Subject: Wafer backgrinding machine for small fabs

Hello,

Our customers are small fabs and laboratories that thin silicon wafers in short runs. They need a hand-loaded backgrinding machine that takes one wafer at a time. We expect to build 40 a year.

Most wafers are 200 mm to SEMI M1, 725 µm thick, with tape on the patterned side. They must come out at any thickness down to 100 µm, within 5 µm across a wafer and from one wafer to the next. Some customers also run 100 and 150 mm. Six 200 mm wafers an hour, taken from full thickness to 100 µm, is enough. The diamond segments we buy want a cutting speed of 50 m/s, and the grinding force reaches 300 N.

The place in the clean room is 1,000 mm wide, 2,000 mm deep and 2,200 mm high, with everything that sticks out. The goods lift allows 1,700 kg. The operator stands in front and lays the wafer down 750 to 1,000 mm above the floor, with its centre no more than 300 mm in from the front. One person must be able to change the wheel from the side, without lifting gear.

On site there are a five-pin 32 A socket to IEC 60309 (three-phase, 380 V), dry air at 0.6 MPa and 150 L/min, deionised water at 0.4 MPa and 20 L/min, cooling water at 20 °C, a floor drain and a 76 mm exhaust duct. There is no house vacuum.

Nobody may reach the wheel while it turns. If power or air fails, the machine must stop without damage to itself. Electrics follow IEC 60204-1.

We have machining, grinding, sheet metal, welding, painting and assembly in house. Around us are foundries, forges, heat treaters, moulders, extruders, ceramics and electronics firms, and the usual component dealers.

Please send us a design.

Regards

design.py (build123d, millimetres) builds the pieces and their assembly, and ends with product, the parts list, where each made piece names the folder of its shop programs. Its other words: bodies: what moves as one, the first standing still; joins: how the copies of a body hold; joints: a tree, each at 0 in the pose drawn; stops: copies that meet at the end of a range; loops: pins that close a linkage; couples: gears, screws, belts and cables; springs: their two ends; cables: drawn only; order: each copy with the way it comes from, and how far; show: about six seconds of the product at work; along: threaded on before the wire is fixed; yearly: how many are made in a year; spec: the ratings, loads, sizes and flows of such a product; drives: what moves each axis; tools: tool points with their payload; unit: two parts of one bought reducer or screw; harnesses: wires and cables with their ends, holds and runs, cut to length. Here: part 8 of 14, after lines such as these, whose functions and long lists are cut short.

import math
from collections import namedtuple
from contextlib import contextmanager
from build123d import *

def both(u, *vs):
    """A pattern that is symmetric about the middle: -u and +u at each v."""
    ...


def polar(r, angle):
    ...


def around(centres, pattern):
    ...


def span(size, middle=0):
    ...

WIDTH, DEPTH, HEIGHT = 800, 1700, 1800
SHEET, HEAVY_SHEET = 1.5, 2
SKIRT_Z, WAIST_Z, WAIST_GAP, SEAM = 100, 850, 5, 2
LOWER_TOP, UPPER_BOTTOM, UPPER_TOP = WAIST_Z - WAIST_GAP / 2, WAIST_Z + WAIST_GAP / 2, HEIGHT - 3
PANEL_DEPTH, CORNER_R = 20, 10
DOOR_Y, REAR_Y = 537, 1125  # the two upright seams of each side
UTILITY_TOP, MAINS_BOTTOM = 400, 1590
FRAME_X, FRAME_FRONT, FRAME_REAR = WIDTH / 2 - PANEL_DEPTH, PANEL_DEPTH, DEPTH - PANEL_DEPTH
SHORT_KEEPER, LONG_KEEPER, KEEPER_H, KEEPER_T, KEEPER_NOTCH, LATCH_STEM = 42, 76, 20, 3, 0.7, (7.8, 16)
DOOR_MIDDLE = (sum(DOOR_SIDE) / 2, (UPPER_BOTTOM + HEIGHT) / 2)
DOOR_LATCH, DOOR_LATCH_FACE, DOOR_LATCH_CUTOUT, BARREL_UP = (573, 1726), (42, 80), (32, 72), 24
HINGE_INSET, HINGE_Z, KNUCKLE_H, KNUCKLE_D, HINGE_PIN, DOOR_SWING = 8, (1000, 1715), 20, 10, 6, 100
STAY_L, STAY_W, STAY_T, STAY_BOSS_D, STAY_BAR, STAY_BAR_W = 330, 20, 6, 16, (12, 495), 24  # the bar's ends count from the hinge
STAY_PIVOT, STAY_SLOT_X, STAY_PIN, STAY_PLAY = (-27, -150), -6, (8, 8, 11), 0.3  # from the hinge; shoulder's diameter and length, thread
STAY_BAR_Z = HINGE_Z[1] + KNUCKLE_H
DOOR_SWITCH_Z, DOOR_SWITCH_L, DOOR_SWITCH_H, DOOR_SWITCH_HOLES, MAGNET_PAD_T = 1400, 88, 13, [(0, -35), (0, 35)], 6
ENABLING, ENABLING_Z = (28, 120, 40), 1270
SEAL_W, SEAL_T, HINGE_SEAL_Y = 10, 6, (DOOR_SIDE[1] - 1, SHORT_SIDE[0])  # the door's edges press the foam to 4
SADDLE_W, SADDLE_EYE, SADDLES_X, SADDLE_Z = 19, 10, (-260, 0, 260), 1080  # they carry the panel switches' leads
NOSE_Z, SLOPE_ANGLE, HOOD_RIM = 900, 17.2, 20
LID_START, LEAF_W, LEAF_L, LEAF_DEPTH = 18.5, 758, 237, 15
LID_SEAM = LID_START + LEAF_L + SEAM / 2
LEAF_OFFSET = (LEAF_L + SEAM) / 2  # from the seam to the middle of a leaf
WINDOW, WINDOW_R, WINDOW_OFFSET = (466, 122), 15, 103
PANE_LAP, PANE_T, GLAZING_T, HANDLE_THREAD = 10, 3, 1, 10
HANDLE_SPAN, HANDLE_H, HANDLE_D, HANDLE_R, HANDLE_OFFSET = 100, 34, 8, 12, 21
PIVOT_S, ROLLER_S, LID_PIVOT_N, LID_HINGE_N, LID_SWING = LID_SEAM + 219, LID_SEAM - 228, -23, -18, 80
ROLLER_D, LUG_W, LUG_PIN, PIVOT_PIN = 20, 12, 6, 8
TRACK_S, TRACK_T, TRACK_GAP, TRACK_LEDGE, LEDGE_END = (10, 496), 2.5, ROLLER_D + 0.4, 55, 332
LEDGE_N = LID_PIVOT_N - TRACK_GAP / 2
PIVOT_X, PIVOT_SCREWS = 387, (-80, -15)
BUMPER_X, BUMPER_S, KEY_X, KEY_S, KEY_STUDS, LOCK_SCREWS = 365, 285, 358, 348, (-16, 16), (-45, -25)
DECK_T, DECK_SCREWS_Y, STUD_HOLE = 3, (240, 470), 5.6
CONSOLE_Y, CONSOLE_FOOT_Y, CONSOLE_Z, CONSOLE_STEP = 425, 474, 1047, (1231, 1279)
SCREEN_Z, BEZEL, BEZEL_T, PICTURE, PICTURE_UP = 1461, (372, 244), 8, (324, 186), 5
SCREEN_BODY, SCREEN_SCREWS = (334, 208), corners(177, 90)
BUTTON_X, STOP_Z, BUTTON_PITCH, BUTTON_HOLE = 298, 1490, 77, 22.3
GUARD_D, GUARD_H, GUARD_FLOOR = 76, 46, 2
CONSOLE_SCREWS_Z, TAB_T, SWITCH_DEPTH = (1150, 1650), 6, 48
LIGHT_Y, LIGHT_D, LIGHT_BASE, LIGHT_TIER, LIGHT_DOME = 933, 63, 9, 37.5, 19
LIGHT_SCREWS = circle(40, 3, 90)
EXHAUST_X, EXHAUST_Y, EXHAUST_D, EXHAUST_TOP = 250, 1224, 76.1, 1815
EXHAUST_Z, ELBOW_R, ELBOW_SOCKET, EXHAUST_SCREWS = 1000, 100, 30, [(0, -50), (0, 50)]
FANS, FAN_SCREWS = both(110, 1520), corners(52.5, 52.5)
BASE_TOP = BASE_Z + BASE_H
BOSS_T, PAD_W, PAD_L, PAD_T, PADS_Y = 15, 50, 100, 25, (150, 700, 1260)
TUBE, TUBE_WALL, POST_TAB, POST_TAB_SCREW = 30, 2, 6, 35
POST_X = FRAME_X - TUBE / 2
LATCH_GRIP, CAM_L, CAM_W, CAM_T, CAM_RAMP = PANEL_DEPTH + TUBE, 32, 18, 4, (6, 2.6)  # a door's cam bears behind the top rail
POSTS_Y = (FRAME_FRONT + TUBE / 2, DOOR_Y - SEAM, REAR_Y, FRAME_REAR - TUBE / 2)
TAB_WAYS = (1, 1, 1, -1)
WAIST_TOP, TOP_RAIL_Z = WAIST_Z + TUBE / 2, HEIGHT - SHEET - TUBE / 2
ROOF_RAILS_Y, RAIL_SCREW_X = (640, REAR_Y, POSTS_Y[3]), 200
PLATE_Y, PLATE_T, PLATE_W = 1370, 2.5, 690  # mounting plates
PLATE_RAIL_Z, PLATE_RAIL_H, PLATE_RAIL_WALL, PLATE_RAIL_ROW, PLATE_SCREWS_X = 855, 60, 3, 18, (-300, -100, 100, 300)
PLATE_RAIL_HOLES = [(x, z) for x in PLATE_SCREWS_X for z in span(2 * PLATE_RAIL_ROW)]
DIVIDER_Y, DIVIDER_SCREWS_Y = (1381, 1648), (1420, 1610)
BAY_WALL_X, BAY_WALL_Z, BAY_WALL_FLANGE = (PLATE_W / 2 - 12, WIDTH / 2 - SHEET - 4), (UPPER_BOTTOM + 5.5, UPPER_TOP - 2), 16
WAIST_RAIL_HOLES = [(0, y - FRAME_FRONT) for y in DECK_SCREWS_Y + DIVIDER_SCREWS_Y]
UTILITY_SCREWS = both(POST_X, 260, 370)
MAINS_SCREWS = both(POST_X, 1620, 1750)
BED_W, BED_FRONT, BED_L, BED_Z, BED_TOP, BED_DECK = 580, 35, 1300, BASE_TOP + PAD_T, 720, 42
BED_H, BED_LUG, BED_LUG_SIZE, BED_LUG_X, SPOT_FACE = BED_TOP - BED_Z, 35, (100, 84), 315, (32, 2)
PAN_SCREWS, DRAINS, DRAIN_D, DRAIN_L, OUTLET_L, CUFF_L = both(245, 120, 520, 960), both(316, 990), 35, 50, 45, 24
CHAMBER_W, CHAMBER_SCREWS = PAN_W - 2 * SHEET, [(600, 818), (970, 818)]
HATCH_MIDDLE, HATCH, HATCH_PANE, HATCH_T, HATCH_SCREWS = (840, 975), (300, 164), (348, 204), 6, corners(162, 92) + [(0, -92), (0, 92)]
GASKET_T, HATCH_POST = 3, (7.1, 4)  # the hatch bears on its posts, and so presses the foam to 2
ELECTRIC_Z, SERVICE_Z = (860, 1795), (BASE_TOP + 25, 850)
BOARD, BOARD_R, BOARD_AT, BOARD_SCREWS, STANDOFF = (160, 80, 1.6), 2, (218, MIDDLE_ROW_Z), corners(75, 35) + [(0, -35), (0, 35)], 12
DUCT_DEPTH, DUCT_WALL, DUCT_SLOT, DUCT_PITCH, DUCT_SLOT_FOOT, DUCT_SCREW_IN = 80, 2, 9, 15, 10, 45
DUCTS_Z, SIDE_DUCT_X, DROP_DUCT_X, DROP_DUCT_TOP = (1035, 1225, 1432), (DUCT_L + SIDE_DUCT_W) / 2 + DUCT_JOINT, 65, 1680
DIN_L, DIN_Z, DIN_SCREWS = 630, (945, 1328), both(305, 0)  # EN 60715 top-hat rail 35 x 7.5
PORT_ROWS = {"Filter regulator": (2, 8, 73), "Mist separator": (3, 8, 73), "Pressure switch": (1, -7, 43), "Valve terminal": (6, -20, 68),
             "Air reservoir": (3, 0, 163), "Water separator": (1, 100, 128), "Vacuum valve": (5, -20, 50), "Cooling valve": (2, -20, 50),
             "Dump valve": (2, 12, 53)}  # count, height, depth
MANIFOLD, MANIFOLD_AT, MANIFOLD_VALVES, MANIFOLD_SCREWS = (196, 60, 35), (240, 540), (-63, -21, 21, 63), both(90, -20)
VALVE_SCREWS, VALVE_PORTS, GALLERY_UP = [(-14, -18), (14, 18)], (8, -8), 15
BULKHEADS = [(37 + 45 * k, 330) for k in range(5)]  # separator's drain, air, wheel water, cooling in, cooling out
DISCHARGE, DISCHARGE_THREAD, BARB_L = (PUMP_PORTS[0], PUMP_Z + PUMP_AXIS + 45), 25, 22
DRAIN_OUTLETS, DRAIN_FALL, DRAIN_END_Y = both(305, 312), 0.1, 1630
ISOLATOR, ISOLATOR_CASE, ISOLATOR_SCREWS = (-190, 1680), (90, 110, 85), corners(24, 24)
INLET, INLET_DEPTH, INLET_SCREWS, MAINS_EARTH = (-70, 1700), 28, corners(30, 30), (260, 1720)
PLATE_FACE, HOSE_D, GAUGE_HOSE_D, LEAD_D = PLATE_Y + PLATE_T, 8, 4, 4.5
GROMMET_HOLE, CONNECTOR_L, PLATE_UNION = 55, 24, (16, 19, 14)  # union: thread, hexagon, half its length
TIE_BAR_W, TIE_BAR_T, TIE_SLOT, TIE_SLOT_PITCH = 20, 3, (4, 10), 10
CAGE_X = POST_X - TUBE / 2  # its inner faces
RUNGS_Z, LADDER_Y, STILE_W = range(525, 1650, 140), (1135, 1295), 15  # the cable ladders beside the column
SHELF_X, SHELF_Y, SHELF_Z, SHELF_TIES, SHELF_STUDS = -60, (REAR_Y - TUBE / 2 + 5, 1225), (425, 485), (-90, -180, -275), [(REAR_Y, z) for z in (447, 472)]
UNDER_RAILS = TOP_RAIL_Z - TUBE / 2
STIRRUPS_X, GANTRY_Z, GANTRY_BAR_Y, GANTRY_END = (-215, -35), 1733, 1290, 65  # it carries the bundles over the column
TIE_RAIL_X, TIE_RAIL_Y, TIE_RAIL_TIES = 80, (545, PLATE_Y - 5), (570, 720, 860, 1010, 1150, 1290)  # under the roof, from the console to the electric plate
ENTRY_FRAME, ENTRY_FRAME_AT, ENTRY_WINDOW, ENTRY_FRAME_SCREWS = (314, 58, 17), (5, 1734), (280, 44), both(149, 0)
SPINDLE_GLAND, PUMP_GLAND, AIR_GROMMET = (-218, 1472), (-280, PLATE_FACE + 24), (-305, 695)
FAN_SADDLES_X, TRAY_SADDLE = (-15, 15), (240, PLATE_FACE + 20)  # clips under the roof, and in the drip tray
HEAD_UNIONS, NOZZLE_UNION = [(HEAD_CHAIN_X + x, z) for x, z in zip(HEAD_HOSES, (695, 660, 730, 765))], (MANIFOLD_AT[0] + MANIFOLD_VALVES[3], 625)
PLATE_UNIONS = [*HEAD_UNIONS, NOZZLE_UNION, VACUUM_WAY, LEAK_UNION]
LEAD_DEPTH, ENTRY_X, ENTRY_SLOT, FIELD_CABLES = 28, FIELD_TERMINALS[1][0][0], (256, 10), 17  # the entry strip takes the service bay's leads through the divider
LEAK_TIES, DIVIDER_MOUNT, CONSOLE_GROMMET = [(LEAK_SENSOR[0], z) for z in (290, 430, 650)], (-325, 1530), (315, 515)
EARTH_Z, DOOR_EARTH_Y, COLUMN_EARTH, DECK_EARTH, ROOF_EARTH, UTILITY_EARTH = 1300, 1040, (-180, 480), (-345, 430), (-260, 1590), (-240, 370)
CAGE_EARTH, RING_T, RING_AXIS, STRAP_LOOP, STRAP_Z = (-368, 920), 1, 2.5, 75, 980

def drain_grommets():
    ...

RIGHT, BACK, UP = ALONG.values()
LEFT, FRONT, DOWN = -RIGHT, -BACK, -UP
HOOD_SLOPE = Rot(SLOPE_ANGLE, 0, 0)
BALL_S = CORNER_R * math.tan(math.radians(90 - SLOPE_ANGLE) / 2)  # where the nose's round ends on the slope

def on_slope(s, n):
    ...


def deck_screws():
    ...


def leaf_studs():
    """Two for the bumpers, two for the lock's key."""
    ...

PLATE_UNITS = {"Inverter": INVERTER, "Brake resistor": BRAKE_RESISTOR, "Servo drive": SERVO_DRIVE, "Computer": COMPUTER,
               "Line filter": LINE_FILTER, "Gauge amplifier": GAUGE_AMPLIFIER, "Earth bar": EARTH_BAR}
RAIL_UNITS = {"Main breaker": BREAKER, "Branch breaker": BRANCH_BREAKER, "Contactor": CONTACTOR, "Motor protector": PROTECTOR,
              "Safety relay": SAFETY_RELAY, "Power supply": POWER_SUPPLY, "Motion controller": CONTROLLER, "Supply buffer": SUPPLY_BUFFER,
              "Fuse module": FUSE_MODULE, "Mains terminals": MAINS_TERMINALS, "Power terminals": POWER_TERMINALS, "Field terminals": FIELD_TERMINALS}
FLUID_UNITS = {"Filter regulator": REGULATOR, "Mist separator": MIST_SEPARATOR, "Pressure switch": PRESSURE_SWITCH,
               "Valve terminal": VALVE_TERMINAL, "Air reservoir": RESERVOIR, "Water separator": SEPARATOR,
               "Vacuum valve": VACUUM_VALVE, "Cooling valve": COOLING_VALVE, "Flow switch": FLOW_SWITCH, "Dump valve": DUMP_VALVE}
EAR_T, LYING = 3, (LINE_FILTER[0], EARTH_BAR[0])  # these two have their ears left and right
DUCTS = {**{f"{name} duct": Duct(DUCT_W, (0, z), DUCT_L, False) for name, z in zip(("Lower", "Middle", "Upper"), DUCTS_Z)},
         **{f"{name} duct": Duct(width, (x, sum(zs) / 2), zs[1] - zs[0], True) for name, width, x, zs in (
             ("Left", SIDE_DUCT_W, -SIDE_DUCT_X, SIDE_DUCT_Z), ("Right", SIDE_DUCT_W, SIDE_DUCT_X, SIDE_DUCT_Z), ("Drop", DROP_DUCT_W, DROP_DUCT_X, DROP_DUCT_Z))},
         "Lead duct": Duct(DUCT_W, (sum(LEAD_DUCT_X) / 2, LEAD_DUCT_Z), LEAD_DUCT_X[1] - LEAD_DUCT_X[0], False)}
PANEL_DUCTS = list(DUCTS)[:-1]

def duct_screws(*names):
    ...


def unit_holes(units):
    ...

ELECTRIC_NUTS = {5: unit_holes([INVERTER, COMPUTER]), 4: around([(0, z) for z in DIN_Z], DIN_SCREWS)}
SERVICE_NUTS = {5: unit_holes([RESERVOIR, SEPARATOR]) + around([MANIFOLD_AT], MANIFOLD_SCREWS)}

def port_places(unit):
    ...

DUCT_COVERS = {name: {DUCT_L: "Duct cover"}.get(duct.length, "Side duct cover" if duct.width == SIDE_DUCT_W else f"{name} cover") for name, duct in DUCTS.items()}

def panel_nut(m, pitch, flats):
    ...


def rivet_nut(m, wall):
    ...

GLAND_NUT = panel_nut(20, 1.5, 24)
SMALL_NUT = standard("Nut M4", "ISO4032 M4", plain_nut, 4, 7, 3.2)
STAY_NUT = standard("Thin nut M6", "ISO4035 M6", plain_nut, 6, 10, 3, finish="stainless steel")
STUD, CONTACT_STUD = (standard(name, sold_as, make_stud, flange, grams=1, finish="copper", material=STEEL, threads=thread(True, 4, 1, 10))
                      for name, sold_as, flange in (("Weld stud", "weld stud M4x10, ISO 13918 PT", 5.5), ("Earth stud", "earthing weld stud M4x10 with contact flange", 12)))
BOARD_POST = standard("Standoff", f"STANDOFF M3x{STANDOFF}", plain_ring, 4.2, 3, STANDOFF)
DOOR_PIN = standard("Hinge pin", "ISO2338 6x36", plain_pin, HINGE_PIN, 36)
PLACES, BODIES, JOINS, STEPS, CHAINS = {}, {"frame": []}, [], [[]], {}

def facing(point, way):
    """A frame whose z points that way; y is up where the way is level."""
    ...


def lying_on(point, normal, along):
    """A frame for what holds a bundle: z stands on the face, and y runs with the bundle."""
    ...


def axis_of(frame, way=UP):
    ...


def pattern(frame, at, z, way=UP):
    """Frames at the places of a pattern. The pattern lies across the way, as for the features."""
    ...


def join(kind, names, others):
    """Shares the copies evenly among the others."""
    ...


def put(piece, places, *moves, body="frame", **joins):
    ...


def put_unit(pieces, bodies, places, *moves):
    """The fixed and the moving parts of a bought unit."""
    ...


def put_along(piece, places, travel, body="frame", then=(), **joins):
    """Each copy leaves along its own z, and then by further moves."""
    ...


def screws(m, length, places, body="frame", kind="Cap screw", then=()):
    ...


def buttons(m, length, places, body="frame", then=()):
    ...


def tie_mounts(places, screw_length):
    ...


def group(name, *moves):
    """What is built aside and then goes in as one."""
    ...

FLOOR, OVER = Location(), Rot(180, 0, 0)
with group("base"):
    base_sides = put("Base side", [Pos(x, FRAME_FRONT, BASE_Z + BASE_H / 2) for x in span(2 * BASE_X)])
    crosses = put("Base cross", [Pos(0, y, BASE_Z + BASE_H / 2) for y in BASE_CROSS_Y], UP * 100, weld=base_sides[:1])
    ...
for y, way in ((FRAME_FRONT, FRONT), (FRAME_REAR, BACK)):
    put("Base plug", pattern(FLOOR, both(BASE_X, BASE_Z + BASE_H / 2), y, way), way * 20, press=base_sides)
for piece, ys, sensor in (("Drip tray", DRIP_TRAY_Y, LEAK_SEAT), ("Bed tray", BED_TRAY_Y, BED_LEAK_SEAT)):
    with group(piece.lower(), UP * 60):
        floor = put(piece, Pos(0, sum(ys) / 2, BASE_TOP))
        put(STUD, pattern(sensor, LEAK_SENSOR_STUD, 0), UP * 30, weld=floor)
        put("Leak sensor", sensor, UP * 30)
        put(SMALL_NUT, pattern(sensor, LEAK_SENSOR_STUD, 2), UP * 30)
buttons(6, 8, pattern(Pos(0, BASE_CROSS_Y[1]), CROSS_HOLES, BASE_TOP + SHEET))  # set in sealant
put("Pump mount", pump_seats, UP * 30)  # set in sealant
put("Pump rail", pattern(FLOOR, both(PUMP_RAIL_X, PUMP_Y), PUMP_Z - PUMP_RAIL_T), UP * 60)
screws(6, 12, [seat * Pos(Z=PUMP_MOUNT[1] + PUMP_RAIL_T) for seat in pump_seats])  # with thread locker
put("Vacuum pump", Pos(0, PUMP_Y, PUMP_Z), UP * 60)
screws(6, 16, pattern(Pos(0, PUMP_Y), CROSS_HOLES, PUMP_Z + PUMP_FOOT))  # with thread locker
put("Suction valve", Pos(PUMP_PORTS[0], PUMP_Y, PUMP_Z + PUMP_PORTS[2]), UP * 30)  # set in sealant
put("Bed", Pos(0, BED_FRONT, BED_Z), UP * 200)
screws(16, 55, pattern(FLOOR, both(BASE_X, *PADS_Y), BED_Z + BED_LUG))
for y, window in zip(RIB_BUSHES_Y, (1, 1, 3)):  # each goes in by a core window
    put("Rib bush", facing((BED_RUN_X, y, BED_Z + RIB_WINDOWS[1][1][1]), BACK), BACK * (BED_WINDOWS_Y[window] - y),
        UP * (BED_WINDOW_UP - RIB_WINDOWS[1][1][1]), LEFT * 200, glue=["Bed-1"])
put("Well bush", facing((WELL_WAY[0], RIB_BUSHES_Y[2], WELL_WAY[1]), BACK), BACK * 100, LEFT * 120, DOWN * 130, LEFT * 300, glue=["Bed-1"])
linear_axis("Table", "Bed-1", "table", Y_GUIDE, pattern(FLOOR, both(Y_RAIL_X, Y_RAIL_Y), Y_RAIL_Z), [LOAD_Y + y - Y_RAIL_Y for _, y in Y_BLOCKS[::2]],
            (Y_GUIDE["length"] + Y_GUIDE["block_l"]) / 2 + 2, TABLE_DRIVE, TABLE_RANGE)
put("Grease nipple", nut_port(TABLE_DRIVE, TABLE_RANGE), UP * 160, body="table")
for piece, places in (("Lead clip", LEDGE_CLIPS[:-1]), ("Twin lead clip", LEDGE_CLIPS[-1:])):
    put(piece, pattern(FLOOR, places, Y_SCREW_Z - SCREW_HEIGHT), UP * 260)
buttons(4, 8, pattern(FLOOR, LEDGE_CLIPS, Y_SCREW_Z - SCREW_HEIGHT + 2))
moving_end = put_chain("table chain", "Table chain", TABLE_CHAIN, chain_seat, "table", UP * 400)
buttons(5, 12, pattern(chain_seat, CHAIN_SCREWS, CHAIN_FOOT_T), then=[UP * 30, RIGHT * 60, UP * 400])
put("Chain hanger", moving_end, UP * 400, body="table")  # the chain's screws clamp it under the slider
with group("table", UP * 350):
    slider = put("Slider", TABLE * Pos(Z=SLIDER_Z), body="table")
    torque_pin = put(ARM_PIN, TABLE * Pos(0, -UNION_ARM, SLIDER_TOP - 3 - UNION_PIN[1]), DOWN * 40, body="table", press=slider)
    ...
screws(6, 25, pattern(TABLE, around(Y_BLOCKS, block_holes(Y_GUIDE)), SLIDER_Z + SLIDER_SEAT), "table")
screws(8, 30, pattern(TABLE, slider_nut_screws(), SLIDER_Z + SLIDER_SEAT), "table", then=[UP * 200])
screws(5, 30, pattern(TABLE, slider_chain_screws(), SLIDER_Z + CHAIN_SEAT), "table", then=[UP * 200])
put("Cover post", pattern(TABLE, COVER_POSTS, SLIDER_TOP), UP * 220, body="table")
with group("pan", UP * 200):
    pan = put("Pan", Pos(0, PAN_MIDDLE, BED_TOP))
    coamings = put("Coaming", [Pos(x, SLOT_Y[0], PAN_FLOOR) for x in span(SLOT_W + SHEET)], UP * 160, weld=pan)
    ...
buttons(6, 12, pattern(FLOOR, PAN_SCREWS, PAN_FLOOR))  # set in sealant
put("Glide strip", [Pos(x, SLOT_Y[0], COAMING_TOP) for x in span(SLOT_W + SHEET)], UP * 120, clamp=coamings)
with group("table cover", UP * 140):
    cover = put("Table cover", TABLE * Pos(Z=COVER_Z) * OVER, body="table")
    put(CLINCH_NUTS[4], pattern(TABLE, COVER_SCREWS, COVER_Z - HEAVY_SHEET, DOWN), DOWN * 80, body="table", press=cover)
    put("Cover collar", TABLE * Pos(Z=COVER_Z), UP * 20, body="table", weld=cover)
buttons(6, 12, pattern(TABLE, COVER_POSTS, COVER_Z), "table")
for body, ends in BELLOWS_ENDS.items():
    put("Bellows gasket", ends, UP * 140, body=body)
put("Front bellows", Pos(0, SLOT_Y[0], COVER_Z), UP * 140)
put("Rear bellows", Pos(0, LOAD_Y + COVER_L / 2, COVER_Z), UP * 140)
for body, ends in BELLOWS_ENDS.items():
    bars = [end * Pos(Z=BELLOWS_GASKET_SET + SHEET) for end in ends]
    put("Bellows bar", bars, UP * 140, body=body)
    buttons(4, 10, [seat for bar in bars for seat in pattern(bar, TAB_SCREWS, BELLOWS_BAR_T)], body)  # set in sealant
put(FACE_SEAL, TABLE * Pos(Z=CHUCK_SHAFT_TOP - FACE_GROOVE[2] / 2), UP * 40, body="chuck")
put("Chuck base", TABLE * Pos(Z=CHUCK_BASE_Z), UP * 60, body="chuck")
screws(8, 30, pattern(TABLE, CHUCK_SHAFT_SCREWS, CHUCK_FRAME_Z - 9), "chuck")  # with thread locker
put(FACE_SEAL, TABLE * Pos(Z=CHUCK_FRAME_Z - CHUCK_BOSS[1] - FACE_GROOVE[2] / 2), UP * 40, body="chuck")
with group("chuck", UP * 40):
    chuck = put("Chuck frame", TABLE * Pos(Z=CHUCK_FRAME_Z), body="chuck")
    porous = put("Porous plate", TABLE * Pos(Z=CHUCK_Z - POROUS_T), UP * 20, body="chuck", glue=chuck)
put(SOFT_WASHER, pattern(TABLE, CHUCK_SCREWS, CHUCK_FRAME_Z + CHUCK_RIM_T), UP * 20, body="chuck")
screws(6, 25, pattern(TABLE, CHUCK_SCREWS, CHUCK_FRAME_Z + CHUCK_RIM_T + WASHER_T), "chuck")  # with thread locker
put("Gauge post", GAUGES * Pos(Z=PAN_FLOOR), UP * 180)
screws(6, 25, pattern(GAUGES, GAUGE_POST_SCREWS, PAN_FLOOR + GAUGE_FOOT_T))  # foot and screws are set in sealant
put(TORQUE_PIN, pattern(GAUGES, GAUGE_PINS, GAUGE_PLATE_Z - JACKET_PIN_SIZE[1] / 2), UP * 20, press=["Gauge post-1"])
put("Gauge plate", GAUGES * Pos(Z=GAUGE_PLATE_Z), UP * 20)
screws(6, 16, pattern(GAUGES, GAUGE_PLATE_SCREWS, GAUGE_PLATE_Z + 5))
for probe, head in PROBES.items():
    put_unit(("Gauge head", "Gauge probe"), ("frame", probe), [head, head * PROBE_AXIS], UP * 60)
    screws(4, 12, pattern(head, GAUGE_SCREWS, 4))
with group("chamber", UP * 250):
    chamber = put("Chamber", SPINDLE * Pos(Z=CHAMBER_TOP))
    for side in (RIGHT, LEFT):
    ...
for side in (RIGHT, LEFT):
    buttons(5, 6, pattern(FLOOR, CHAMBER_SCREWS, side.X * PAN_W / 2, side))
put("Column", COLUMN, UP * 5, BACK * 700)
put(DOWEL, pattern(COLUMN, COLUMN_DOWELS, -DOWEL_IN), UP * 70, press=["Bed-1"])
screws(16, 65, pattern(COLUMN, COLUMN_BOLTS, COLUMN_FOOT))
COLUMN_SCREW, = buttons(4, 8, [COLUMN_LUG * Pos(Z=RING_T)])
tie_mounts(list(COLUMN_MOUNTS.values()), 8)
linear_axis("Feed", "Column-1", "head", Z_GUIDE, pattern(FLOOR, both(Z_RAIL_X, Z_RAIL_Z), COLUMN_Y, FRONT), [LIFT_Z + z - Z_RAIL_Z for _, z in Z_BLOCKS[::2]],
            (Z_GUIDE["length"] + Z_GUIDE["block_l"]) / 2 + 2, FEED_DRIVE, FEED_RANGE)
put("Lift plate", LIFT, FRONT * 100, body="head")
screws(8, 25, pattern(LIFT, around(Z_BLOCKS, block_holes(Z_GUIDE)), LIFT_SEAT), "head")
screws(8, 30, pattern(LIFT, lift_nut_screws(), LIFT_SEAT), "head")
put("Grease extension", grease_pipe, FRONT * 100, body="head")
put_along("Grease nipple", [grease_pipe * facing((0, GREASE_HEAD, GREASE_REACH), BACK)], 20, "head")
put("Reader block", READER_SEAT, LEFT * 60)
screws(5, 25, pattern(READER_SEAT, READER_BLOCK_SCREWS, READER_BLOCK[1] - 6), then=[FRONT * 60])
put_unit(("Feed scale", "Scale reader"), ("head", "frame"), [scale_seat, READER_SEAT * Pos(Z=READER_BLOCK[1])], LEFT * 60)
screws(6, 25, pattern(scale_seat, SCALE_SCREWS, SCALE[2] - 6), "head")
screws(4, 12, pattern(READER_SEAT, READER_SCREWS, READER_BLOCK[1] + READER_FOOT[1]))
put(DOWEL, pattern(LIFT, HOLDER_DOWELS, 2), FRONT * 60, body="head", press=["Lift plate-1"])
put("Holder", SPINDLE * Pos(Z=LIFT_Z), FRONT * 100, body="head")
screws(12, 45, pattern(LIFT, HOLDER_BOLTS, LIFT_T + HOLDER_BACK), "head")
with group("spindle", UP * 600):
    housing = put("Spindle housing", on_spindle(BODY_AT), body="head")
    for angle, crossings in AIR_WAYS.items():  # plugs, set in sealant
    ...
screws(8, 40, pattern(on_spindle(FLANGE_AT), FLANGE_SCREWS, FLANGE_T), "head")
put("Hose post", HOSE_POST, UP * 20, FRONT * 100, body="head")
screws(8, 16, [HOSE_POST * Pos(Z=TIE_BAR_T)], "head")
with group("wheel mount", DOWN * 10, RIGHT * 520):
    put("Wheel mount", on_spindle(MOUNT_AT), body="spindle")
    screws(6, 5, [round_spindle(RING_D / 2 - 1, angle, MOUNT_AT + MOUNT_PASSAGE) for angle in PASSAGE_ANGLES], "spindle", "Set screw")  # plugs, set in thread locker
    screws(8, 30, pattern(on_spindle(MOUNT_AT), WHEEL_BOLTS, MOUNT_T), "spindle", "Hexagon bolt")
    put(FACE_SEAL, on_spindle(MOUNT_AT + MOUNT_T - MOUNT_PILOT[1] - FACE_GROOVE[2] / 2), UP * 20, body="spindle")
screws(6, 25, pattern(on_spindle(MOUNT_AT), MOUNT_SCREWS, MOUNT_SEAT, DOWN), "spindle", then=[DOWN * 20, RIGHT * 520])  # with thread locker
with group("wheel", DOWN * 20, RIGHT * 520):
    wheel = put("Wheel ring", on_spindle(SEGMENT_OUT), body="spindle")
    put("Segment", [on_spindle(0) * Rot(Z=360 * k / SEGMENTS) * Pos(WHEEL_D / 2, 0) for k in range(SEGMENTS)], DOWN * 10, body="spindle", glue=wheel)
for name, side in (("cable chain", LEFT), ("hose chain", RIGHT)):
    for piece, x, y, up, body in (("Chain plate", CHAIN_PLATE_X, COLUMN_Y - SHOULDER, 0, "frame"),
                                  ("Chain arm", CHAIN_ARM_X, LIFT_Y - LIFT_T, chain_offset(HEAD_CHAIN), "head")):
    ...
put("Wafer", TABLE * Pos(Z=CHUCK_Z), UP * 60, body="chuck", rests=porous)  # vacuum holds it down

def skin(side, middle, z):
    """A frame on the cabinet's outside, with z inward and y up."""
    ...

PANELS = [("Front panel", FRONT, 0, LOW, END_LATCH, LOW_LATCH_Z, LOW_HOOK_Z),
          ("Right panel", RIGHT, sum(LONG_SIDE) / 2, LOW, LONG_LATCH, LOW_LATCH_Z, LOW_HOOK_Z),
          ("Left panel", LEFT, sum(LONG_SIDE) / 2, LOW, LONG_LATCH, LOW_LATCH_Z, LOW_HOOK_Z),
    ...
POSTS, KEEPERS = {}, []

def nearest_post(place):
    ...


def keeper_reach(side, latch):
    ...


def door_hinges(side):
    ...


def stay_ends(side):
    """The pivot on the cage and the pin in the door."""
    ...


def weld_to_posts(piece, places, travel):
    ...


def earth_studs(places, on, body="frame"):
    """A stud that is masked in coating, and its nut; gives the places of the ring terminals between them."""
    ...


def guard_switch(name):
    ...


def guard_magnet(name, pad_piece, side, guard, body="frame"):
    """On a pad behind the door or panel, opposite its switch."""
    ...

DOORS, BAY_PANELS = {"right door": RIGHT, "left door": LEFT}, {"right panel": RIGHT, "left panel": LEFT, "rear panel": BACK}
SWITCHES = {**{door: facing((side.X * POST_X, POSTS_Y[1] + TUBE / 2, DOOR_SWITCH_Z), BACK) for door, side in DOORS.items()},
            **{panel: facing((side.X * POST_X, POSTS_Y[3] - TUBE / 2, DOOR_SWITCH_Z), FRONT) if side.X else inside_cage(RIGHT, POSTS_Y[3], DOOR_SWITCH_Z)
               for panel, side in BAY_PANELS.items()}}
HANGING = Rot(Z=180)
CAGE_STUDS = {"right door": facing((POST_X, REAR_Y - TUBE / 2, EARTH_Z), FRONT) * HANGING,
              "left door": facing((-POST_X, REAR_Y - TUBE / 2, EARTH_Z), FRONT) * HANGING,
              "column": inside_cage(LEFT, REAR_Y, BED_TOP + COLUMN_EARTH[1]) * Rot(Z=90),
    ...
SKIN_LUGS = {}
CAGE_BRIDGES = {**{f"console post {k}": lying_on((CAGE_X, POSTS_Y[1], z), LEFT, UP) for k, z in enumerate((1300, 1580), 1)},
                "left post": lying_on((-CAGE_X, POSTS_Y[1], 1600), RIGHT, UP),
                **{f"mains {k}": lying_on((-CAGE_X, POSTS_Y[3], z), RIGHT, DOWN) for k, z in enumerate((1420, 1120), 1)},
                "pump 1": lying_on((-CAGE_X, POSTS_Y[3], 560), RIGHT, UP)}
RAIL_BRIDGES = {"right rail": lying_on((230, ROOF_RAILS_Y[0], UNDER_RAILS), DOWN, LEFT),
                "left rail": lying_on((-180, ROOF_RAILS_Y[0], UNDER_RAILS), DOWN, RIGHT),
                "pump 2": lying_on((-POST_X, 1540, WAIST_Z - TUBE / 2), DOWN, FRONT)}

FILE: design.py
with group("cage", UP * 1600):
    waist = put("Waist rail", [Pos(x, FRAME_FRONT, WAIST_Z) for x in span(2 * POST_X)])
    spots = sorted(both(POST_X, *POSTS_Y))
    lower = put("Lower post", pattern(FLOOR, spots, BASE_TOP + POST_TAB), DOWN * 20, weld=waist)
    POSTS.update({(*spot, False): post for spot, post in zip(spots, lower)})
    tabs = [Pos(*spot, BASE_TOP) * Rot(Z=90 - 90 * way) for spot, way in zip(spots, 2 * TAB_WAYS)]
    put("Post tab", tabs, DOWN * 20, weld=lower)
    for piece, y, turns in zip(("Console post", "Upper post", "Rear post"), POSTS_Y[1:], ((0, 0), (0, 0), (-90, 180))):
        spots = both(POST_X, y)
        upper = put(piece, [Pos(*spot, WAIST_TOP) * Rot(Z=turn) for spot, turn in zip(spots, turns)], UP * 20, weld=waist)
        POSTS.update({(*spot, True): post for spot, post in zip(spots, upper)})
        join("weld", upper, ["Top rail-1", "Top rail-2"])
    join("weld", put("Plate rail", Pos(0, PLATE_Y - TUBE / 2, PLATE_RAIL_Z), UP * 60, weld=waist[:1]), waist[1:])
    bay_walls = [put(piece, Pos(0, PLATE_Y), UP * 60)[0] for piece in ("Left bay wall", "Right bay wall")]
    top = put("Top rail", [Pos(x, POSTS_Y[1] - TUBE / 2, TOP_RAIL_Z) for x in span(2 * POST_X)], UP * 40)
    for places, rails in (([Pos(0, y, WAIST_Z) for y in POSTS_Y[::3]], waist),
                          ([Pos(0, y, TOP_RAIL_Z) for y in ROOF_RAILS_Y] + [facing((0, PLATE_Y - TUBE / 2, TOP_RAIL_Z), BACK)], top)):
        join("weld", put("Cross rail", places, UP * 60, weld=rails[:1]), rails[1:])
    for rails in (waist, top, ["Plate rail-1"], ["Cross rail-6"]):
        join("weld", bay_walls, rails)
    for _, side, middle, _, latch, latch_z, hook_z in PANELS:
        piece, length = ("Short keeper", SHORT_KEEPER) if side.X else ("Long keeper", LONG_KEEPER)
        reach, depth = keeper_reach(side, latch), PANEL_DEPTH - KEEPER_T
        KEEPERS.append(weld_to_posts(piece, pattern(skin(side, middle, latch_z), both(reach - length / 2, 0), depth), -20))
        weld_to_posts("Long keeper", pattern(skin(side, middle, hook_z), both(reach - LONG_KEEPER / 2, -KEEPER_H / 2), depth), -20)
    weld_to_posts("Panel spacer", pattern(FLOOR, UTILITY_SCREWS + MAINS_SCREWS, FRAME_REAR, BACK), 20)
    for side in (RIGHT, LEFT):
        lugs = put("Hinge lug", door_hinges(side), side * 20, weld=[nearest_post(door_hinges(side)[0])])
        put(DOOR_PIN, [hinge * Pos(Z=-KNUCKLE_H) for hinge in door_hinges(side)], UP * 30, press=lugs)
        put("Stay boss", Pos(stay_ends(side)[0] + UP * STAY_PIN[1]), DOWN * 20, weld=[top[side.X > 0]])
    weld_to_posts("Tie bridge", list(CAGE_BRIDGES.values()), 20)
    put_along("Tie bridge", list(RAIL_BRIDGES.values()), 20, weld=2 * ["Cross rail-3"] + waist[:1])
    for k, side in enumerate((LEFT, RIGHT)):
        ladder = put("Cable ladder", Pos(side.X * (CAGE_X - TIE_BAR_T / 2), LADDER_Y[0], RUNGS_Z[0]), side * -20, weld=[waist[k]])
        join("weld", 2 * ladder, [POSTS[side.X * POST_X, REAR_Y, upper] for upper in (False, True)])
    tie_rail = put("Tie rail", Pos(TIE_RAIL_X, TIE_RAIL_Y[0], UNDER_RAILS - TIE_BAR_T), DOWN * 20, weld=["Cross rail-3"])
    gantry = put("Cable gantry", Pos(0, REAR_Y, GANTRY_Z), DOWN * 40)
    for rail in ("Cross rail-4", "Cross rail-6"):
        join("weld", tie_rail + gantry, [rail])
    weld_to_posts(STUD, pattern(FLOOR, SHELF_STUDS, -CAGE_X, RIGHT), 20)
    CAGE_BOND, = earth_studs([facing((CAGE_EARTH[0], PLATE_Y, CAGE_EARTH[1]), BACK)], bay_walls[:1])
    studs = list(CAGE_STUDS.values())
    CAGE_LUGS = dict(zip(CAGE_STUDS, earth_studs(studs, [nearest_post(stud) for stud in studs])))
for piece, holes in (("Waist rail", WAIST_RAIL_HOLES), ("Cross rail", both(RAIL_SCREW_X, 0))):
    for k, rail in enumerate(PLACES[piece], 1):
        put_along(rivet_nut(5, TUBE_WALL), pattern(rail, holes, TUBE / 2), 20, stake=[f"{piece}-{k}"])
put_along(rivet_nut(6, PLATE_RAIL_WALL), pattern(PLACES["Plate rail"][0], PLATE_RAIL_HOLES, TUBE / 2, BACK), 20, stake=["Plate rail-1"])
for switch in SWITCHES.values():
    put_along(rivet_nut(4, TUBE_WALL), pattern(switch, DOOR_SWITCH_HOLES, 0), 20, stake=[nearest_post(switch)])
for rails, front, z in ((waist, FRAME_FRONT, WAIST_Z), (top, POSTS_Y[1] - TUBE / 2, TOP_RAIL_Z)):
    for y, way in ((front, FRONT), (FRAME_REAR, BACK)):
        put("Rail plug", pattern(FLOOR, both(POST_X, z), y, way), way * 20, press=rails)
put("Cable shelf", Pos(-CAGE_X, SHELF_Y[0], SHELF_Z[0]), RIGHT * 12, BACK * 35, LEFT * 420)
put(SMALL_NUT, pattern(FLOOR, SHELF_STUDS, TIE_BAR_T - CAGE_X, RIGHT), RIGHT * 12, FRONT * 60, LEFT * 120)
for side in (RIGHT, LEFT):
    screws(6, 12, [tab * Pos(0, POST_TAB_SCREW, POST_TAB) for tab in tabs if tab.position.X * side.X > 0], then=[side * 60])
    hatch = facing((side.X * CHAMBER_W / 2, *HATCH_MIDDLE), side)
    put("Hatch gasket", hatch, side * 80)
    hatch *= Pos(Z=HATCH_POST[1] - HEAVY_SHEET)
    put("Hatch", hatch, side * 80)
    buttons(4, 10, pattern(hatch, HATCH_SCREWS, HATCH_T))
elbow = put("Exhaust elbow", Pos(EXHAUST_X, EXHAUST_Y, EXHAUST_Z), BACK * 700, clamp=stub)
with group("exhaust pipe", UP * 720):
    pipe = put("Exhaust pipe", Pos(EXHAUST_X, EXHAUST_Y, EXHAUST_Z + ELBOW_R + 10))
    put("Exhaust flange", Pos(EXHAUST_X, EXHAUST_Y, HEIGHT - SHEET), UP * 30, weld=pipe)
join("clamp", elbow, pipe)


# Mounting plates
def on_plate(places, height=0):
    return pattern(FLOOR, places, PLATE_FACE + height, BACK)


def duct_place(name, height=0):
    return on_plate([DUCTS[name].middle], height)[0] * Rot(Z=90 if DUCTS[name].upright else 0)


def put_ducts(*names):
    for name in names:
        put(name, duct_place(name), BACK * 100)
    buttons(4, 6, on_plate(duct_screws(*names), DUCT_WALL))


def screw_on(units):
    for piece, (_, places) in units.items():
        put(piece, on_plate(places), BACK * 200)
    buttons(5, 12, on_plate(unit_holes(units.values()), EAR_T), then=[BACK * 200])


def mounting_plate(piece, z, nuts):
    plate = put(piece, Pos(0, PLATE_Y, z))
    for m, places in nuts.items():
        put(rivet_nut(m, PLATE_T), on_plate(places), BACK * 20, stake=plate)
    return plate


with group("service plate", BACK * 13, UP * 1600):
    plate = mounting_plate("Service plate", SERVICE_Z[0], SERVICE_NUTS)
    put("Grommet", on_plate(drain_grommets(), -PLATE_T), BACK * 30, snap=plate)
    put("Air grommet", on_plate([AIR_GROMMET], -PLATE_T), BACK * 30, snap=plate)
    put("Plate union", on_plate(PLATE_UNIONS), BACK * 40)
    put(panel_nut(PLATE_UNION[0], 1, PLATE_UNION[1]), pattern(FLOOR, PLATE_UNIONS, PLATE_Y, FRONT), FRONT * 20)
    put_ducts("Lead duct")
    screw_on(FLUID_UNITS)
    for piece, unit, n in (("Terminal regulator", "Dump valve", 0), ("Blow-off regulator", "Valve terminal", 5), ("Check valve", "Vacuum valve", 0),
                           ("Check valve", "Vacuum valve", 4)):
        put(piece, on_plate(around(FLUID_UNITS[unit][1], port_places(unit)), PORT_ROWS[unit][2])[n], BACK * 200, press=[f"{unit}-1"])
    put("Check valve", on_plate([HEAD_UNIONS[2]], PLATE_UNION[2]), BACK * 200, press=["Plate union-3"])
    manifold = on_plate([MANIFOLD_AT])[0]
    put("Water manifold", manifold, BACK * 200)
    screws(5, 25, pattern(manifold, MANIFOLD_SCREWS, 16))
    valves = pattern(manifold, [(x, 0) for x in MANIFOLD_VALVES], MANIFOLD[2])
    put("Water valve", valves, BACK * 200)
    screws(4, 12, [seat for valve in valves for seat in pattern(valve, VALVE_SCREWS, 4)])
    put_along("Elbow fitting", pattern(manifold, [(x, GALLERY_UP) for x in MANIFOLD_VALVES], -MANIFOLD[1] / 2, FRONT)
              + pattern(manifold, [(VALVE_PORTS[0], GALLERY_UP)], MANIFOLD[0] / 2, RIGHT), 8)
buttons(6, 16, on_plate([(x, PLATE_RAIL_Z - PLATE_RAIL_ROW) for x in PLATE_SCREWS_X]))
with group("electric plate", BACK * 10, UP * 1000):
    plate = mounting_plate("Electric plate", ELECTRIC_Z[0], ELECTRIC_NUTS)
    put(BOARD_POST, on_plate(around([BOARD_AT], BOARD_SCREWS), -PLATE_T), FRONT * 20, press=plate)
    put("Entry frame", on_plate([ENTRY_FRAME_AT]), BACK * 30)
    buttons(5, 12, on_plate(around([ENTRY_FRAME_AT], ENTRY_FRAME_SCREWS), EAR_T))
    put("Screen gland", on_plate([SPINDLE_GLAND]), BACK * 30)
    put(GLAND_NUT, pattern(FLOOR, [SPINDLE_GLAND], PLATE_Y, FRONT), FRONT * 20)
    put("Interface board", on_plate([BOARD_AT], STANDOFF - PLATE_T), BACK * 20)
    screws(3, 8, on_plate(around([BOARD_AT], BOARD_SCREWS), STANDOFF - PLATE_T + BOARD[2]))
    put("Din rail", on_plate([(0, z) for z in DIN_Z]), BACK * 20)
    buttons(4, 10, on_plate(around([(0, z) for z in DIN_Z], DIN_SCREWS), 1))
    put_ducts(*PANEL_DUCTS)
    screw_on(PLATE_UNITS)
    for piece, (_, places) in RAIL_UNITS.items():
        put(piece, on_plate(places), BACK * 200, snap=[f"Din rail-{DIN_Z.index(z) + 1}" for _, z in places])
buttons(6, 16, on_plate([(x, PLATE_RAIL_Z + PLATE_RAIL_ROW) for x in PLATE_SCREWS_X]))
buttons(5, 12, on_plate(both(RAIL_SCREW_X, TOP_RAIL_Z)))
put_along("Bay seal", [facing((side.X * (BAY_WALL_X[1] + WIDTH / 2 - SHEET) / 2, PLATE_Y - BAY_WALL_FLANGE + SEAL_W / 2, sum(BAY_WALL_Z) / 2), side)
                       for side in (LEFT, RIGHT)], 20, glue=bay_walls)
put("Divider seal", on_plate([(0, WAIST_TOP + PLATE_T - SEAL_T / 2)]), BACK * 20, glue=plate)
divider = put("Divider", Pos(0, DIVIDER_Y[0], WAIST_TOP), UP * 5, RIGHT * 800)
put("Cable gland", Pos(*PUMP_GLAND, WAIST_TOP + PLATE_T), UP * 12, BACK * 400)
put(GLAND_NUT, Pos(*PUMP_GLAND, WAIST_TOP) * OVER, DOWN * 14, BACK * 150, DOWN * 40, BACK * 250)
DIVIDER_SEAT = lying_on((*DIVIDER_MOUNT, WAIST_TOP + PLATE_T), UP, FRONT)
tie_mounts([DIVIDER_SEAT], 6)
put("Entry strip", Pos(ENTRY_X, PLATE_FACE + LEAD_DEPTH, WAIST_TOP), UP * 20, BACK * 400, snap=divider)
buttons(5, 12, pattern(FLOOR, both(POST_X, *DIVIDER_SCREWS_Y), WAIST_TOP + PLATE_T))
for name in BAY_PANELS:
    guard_switch(name)
SADDLES = {name: SWITCHES[name] * Pos(0, SADDLE_Z - DOOR_SWITCH_Z) for name in BAY_PANELS}
put_along("Lead saddle", list(SADDLES.values()), 20, glue=[nearest_post(place) for place in SADDLES.values()])
for name, place, on in (*[(f"rail {k}", lying_on((x, POSTS_Y[3], WAIST_TOP), UP, RIGHT), "Cross rail-2") for k, x in enumerate(SADDLES_X, 1)],
                        ("divider", lying_on((SIDE_DUCT_X, DIVIDER_MOUNT[1], WAIST_TOP + PLATE_T), UP, FRONT), "Divider-1"),
                        ("tray", lying_on((*TRAY_SADDLE, BASE_TOP + SHEET), UP, LEFT), "Drip tray-1"),
                        ("lug", lying_on((BED_W / 2 + 22, PADS_Y[2], BED_Z + BED_LUG + SPOT_FACE[1]), UP, BACK), "Bed-1")):
    SADDLES[name] = place
    put("Lead saddle", place, UP * 20, glue=[on])

# Fixed panels
ISOLATOR_AXIS = facing((ISOLATOR[0], DEPTH - SHEET, ISOLATOR[1]), BACK)
with group("utility panel", BACK * 120):
    panel = put("Utility panel", skin(BACK, 0, (SKIRT_Z + UTILITY_TOP) / 2))
    SKIN_LUGS["utility panel"], = earth_studs([skin(BACK, *UTILITY_EARTH) * Pos(Z=SHEET) * Rot(Z=90)], panel)
    for piece, places, nut in (("Bulkhead fitting", BULKHEADS, (22, 1, 27)), ("Discharge outlet", [DISCHARGE], (DISCHARGE_THREAD, 1.5, 32)),
                               ("Drain outlet", DRAIN_OUTLETS, (40, 1.5, 50))):
        put(piece, pattern(FLOOR, places, DEPTH, BACK), BACK * 60)
        put(panel_nut(*nut), pattern(FLOOR, places, DEPTH - SHEET, FRONT), FRONT * 60)
    put("Drain cuff", pattern(FLOOR, DRAIN_OUTLETS, DEPTH - OUTLET_L, BACK), FRONT * 30, clamp=["Drain outlet-1", "Drain outlet-2"])

with group("mains panel", BACK * 120):
    panel = put("Mains panel", skin(BACK, 0, (MAINS_BOTTOM + UPPER_TOP) / 2))
    SKIN_LUGS["mains panel"], = earth_studs([skin(BACK, *MAINS_EARTH) * Pos(Z=SHEET) * HANGING], panel)
    inlet = pattern(FLOOR, [INLET], DEPTH, BACK)[0]
    put("Mains inlet", inlet, BACK * 60)
    buttons(4, 12, pattern(inlet, INLET_SCREWS, 5))
    put(SMALL_NUT, pattern(inlet, INLET_SCREWS, -SHEET, DOWN), FRONT * 40)
    put_unit(("Isolator case", "Isolator knob"), ("frame", "isolator"), ISOLATOR_AXIS, FRONT * 80)
    buttons(4, 10, pattern(ISOLATOR_AXIS, ISOLATOR_SCREWS, SHEET))
buttons(5, 8, pattern(FLOOR, UTILITY_SCREWS + MAINS_SCREWS, DEPTH, BACK))

# Hood and lid
SLOPE = Pos(Z=NOSE_Z) * HOOD_SLOPE


def lid_leaf_group(piece, body, side):
    """A leaf with its lugs; side is -1 for the front one."""
    leaf_at = SLOPE * Pos(0, LID_SEAM + side * LEAF_OFFSET) * Rot(Y=180)
    leaf = put(piece, leaf_at, body=body)
    lugs = [SLOPE * Pos(x, PIVOT_S if side > 0 else ROLLER_S, LID_PIVOT_N) for x in span(LEAF_W - 2 * SHEET - LUG_W)]
    return leaf_at, leaf, put("Pivot lug" if side > 0 else "Roller lug", lugs, INTO_HOOD * 30, body=body, weld=leaf)


def lid_pin(side, s):
    return SLOPE * facing((side.X * (LEAF_W / 2 - SHEET), s, LID_PIVOT_N), side)


INTO_HOOD, UP_SLOPE = axis_of(SLOPE, DOWN), axis_of(SLOPE, BACK)
with group("hood", UP * 3, FRONT * 600):
    hood = put("Hood", Pos(Z=NOSE_Z))
    ball_y, ball_z = on_slope(BALL_S, -CORNER_R)
    for side, turn in ((RIGHT, Rot()), (LEFT, Location((0, 0, 0), (0, *polar(1, 135 + SLOPE_ANGLE / 2)), 180))):
        put("Hood corner", Pos(side.X * (WIDTH / 2 - CORNER_R), ball_y, NOSE_Z + ball_z) * turn, side * 20, weld=hood)
    for piece, side in (("Right track", 1), ("Left track", -1)):
        put(piece, SLOPE * Pos(side * (WIDTH / 2 - SHEET), 0, LEDGE_N), UP_SLOPE * 600, weld=hood)
    deck = put("Deck", Pos(Z=WAIST_TOP), DOWN * 30, weld=hood)
    lock_screws = [(KEY_X, KEY_S + s) for s in LOCK_SCREWS]
    put(STUD, pattern(SLOPE, lock_screws, LEDGE_N - TRACK_T, DOWN), INTO_HOOD * 5, LEFT * 100, weld=["Right track-1"])
    SKIN_LUGS["hood"], = earth_studs([Pos(*DECK_EARTH, WAIST_TOP + DECK_T)], deck)
    with group("lid", UP_SLOPE * 600):
        with group("rear leaf"):
            rear_at, rear_leaf, rear_lugs = lid_leaf_group("Rear leaf", "rear leaf", 1)
            put(STUD, pattern(rear_at, leaf_studs(), SHEET), INTO_HOOD * 30, body="rear leaf", weld=rear_leaf)
        halves = put_unit(("Lid hinge rear", "Lid hinge front"), ("rear leaf", "front leaf"), SLOPE * Pos(0, LID_SEAM, LID_HINGE_N), UP_SLOPE * -20)
        with group("front leaf", UP_SLOPE * -20):
            front_at, front_leaf, _ = lid_leaf_group("Front leaf", "front leaf", -1)
        join("weld", sum(halves, []), rear_leaf + front_leaf)
        for leaf_at, leaf, body, side in ((rear_at, rear_leaf, "rear leaf", 1), (front_at, front_leaf, "front leaf", -1)):
            window = leaf_at * Pos(0, side * (WINDOW_OFFSET - LEAF_OFFSET), SHEET)
            gasket = put("Pane gasket", window, INTO_HOOD * 40, body=body, glue=leaf)
            put("Pane", window * Pos(Z=GLAZING_T), INTO_HOOD * 40, body=body, glue=gasket)
        put("Handle", SLOPE * Pos(0, LID_SEAM - HANDLE_OFFSET), INTO_HOOD * -20, body="front leaf")
        buttons(4, 10, pattern(front_at, both(HANDLE_SPAN / 2, LEAF_OFFSET - HANDLE_OFFSET), SHEET), "front leaf")
        put("Lid bumper", pattern(rear_at, leaf_studs()[:2], SHEET), INTO_HOOD * 40, body="rear leaf")
        for k, side in enumerate((LEFT, RIGHT)):
            put("Lid roller", lid_pin(side, ROLLER_S), side * 30, body="front leaf")
            pivot = [SLOPE * Pos(side.X * PIVOT_X, PIVOT_S, LID_PIVOT_N), lid_pin(side, PIVOT_S)]
            join("press", put_unit(("Lid pivot case", "Lid pivot shaft"), ("frame", "rear leaf"), pivot, side * 30)[1], [rear_lugs[k]])
        put("Lock key", rear_at * Pos(-KEY_X, KEY_S - LID_SEAM - LEAF_OFFSET, SHEET), INTO_HOOD * 40, body="rear leaf")
        put(SMALL_NUT, pattern(rear_at, leaf_studs()[2:], SHEET + 2), INTO_HOOD * 50, body="rear leaf")
    buttons(4, 10, pattern(SLOPE, both(PIVOT_X, *[PIVOT_S + s for s in PIVOT_SCREWS]), LEDGE_N - TRACK_T, DOWN))
    put("Lid lock", SLOPE * Pos(KEY_X, KEY_S, LEDGE_N - TRACK_T), INTO_HOOD * 16, LEFT * 100)
    put(SMALL_NUT, pattern(SLOPE, lock_screws, LEDGE_N - TRACK_T - 4, DOWN), INTO_HOOD * 10, LEFT * 100)
for place in pattern(FLOOR, deck_screws(), WAIST_TOP + DECK_T):
    buttons(5, 12, [place], then=[BACK * (CONSOLE_FOOT_Y + TUBE - place.position.Y), UP * 300])

# Console
CONTROLS = pattern(FLOOR, [(BUTTON_X, STOP_Z - k * BUTTON_PITCH) for k in range(3)], CONSOLE_Y, FRONT)
with group("console", FRONT * 600):
    console = put("Console", Pos(0, CONSOLE_Y, CONSOLE_Z))
    for side in (LEFT, RIGHT):
        cheek = put("Console cheek", Pos(side.X * (WIDTH - SHEET) / 2, CONSOLE_Y, CONSOLE_Z), side * 20, weld=console)
        put("Console tab", [facing((side.X * POST_X, POSTS_Y[1] - (TUBE + TAB_T) / 2, z), FRONT * side.X) for z in CONSOLE_SCREWS_Z], BACK * 40, weld=cheek)
    SKIN_LUGS["console"], = earth_studs([skin(LEFT, CONSOLE_FOOT_Y, SCREEN_Z) * Pos(Z=SHEET) * HANGING], ["Console cheek-1"])
    SCREEN_BRIDGE = lying_on((TIE_RAIL_X, CONSOLE_Y + SHEET, SCREEN_Z + 220), BACK, UP)
    put("Tie bridge", SCREEN_BRIDGE, BACK * 20, weld=console)
    put("Console grommet", Pos(*CONSOLE_GROMMET, CONSOLE_Z), UP * 20, BACK * 80, snap=console)
    screen = facing((0, CONSOLE_Y, SCREEN_Z), FRONT)
    put("Touchscreen", screen, FRONT * 60)
    buttons(4, 6, pattern(screen, SCREEN_SCREWS, -SHEET, DOWN))
    put("Stop guard", CONTROLS[0], FRONT * 20)
    put_unit(("Stop case", "Stop button"), ("frame", "stop button"), CONTROLS[0] * Pos(Z=GUARD_FLOOR), FRONT * 100)
    put_unit(("Start case", "Start button"), ("frame", "start button"), CONTROLS[1], FRONT * 100)
    put_unit(("Selector case", "Selector knob"), ("frame", "selector"), CONTROLS[2], FRONT * 100)
    put(panel_nut(22, 1, 27), [control * Pos(Z=-SHEET) * OVER for control in CONTROLS], BACK * 130)
for side in (LEFT, RIGHT):
    seats = [(side.X * POST_X, z) for z in CONSOLE_SCREWS_Z]
    screws(6, 8, pattern(FLOOR, seats, POSTS_Y[1] - TUBE / 2 + TUBE_WALL, BACK), then=[BACK * TUBE, side * 60])

# Doors and roof
ENABLING_SEAT = SWITCHES["right door"] * Pos(0, ENABLING_Z - DOOR_SWITCH_Z)
put("Enabling switch", ENABLING_SEAT, RIGHT * 60, magnet=[nearest_post(ENABLING_SEAT)])
for body, side in DOORS.items():
    guard_switch(body)
    seals = Pos(side.X * (FRAME_X + SEAL_T / 2), *DOOR_MIDDLE)
    join("glue", 3 * put("Door seal", seals, side * 60), [nearest_post(SWITCHES[body]), waist[side.X > 0], top[side.X > 0]])
    put("Hinge seal", seals, side * 60, glue=[nearest_post(door_hinges(side)[0])])
    with group(body, UP * (KNUCKLE_H - 2), side * 80):
        door = put(body.capitalize(), skin(side, *DOOR_MIDDLE), body=body)
        put("Hinge eye", door_hinges(side), side * -30, body=body, weld=door)
        hinge = door_hinges(side)[0].position
        put("Stay bar", Pos(hinge.X, hinge.Y, STAY_BAR_Z) * Rot(Y=90 - 90 * side.X), side * -30, body=body, weld=door)
        put("Door rib", skin(side, *DOOR_MIDDLE) * Pos(Z=SHEET), side * -30, body=body, weld=door)  # spot welds
        SKIN_LUGS[body], = earth_studs([skin(side, DOOR_EARTH_Y, EARTH_Z) * Pos(Z=SHEET) * HANGING], door, body)
        guard_magnet(body, "Magnet pad", side, door, body)
    latch = skin(side, *DOOR_LATCH)
    case, _ = put_unit(("Door latch case", "Door latch plug"), (body, body + " latch"), [latch, latch * Pos(0, BARREL_UP)], side * 60)
    join("snap", case, door)
    put("Door latch cam", latch * Pos(0, BARREL_UP, LATCH_GRIP), side * -20, body=body + " latch")
    buttons(5, 8, [latch * Pos(0, BARREL_UP, LATCH_GRIP + CAM_T)], body + " latch")
    (pivot, pin), through_roof = stay_ends(side), (side * -60, BACK * 60, UP * 140)
    put("Door stay", Plane(pivot, x_dir=pin - pivot).location, *through_roof, body=body + " stay")
    put("Shoulder screw", facing(pivot + UP * STAY_PIN[1], DOWN), DOWN * 30, *through_roof)  # with thread locker
    put("Shoulder screw", facing(pin, DOWN), DOWN * 30, *through_roof, body=body + " stay")
    put(STAY_NUT, Pos(pin + UP * STAY_T), UP * 8, *through_roof, body=body + " stay")
with group("roof", UP * 60):
    roof = put("Roof", Pos(0, DOOR_Y + 1, HEIGHT - SHEET))
    SKIN_LUGS["roof"], = earth_studs([Pos(*ROOF_EARTH, HEIGHT - SHEET) * OVER * Rot(Z=90)], roof)
    light = Pos(0, LIGHT_Y, HEIGHT)
    tiers = [light * Pos(Z=LIGHT_BASE + k * LIGHT_TIER) for k in range(3)]
    put_unit(("Light base", "Green light", "Yellow light", "Red light"), 4 * ["frame"], [light, *tiers], UP * 20)
    buttons(4, 10, pattern(light, LIGHT_SCREWS, -SHEET, DOWN))
    SADDLES.update({f"fan {k}": lying_on((x, FANS[0][1], HEIGHT - SHEET), DOWN, BACK) for k, x in enumerate(FAN_SADDLES_X, 1)})
    put("Lead saddle", [SADDLES["fan 1"], SADDLES["fan 2"]], DOWN * 20, glue=roof)
    put("Fan", pattern(FLOOR, FANS, HEIGHT - SHEET), DOWN * 20)
    buttons(4, 10, pattern(FLOOR, around(FANS, FAN_SCREWS), HEIGHT))
buttons(5, 12, pattern(FLOOR, both(RAIL_SCREW_X, *ROOF_RAILS_Y), HEIGHT))
ROOF_FIXED = buttons(5, 8, pattern(Pos(EXHAUST_X, EXHAUST_Y), EXHAUST_SCREWS, HEIGHT))[0]
for name, cover in DUCT_COVERS.items():  # once all wires are in
    put(cover, duct_place(name, DUCT_DEPTH), BACK * 15, snap=[f"{name}-1"])
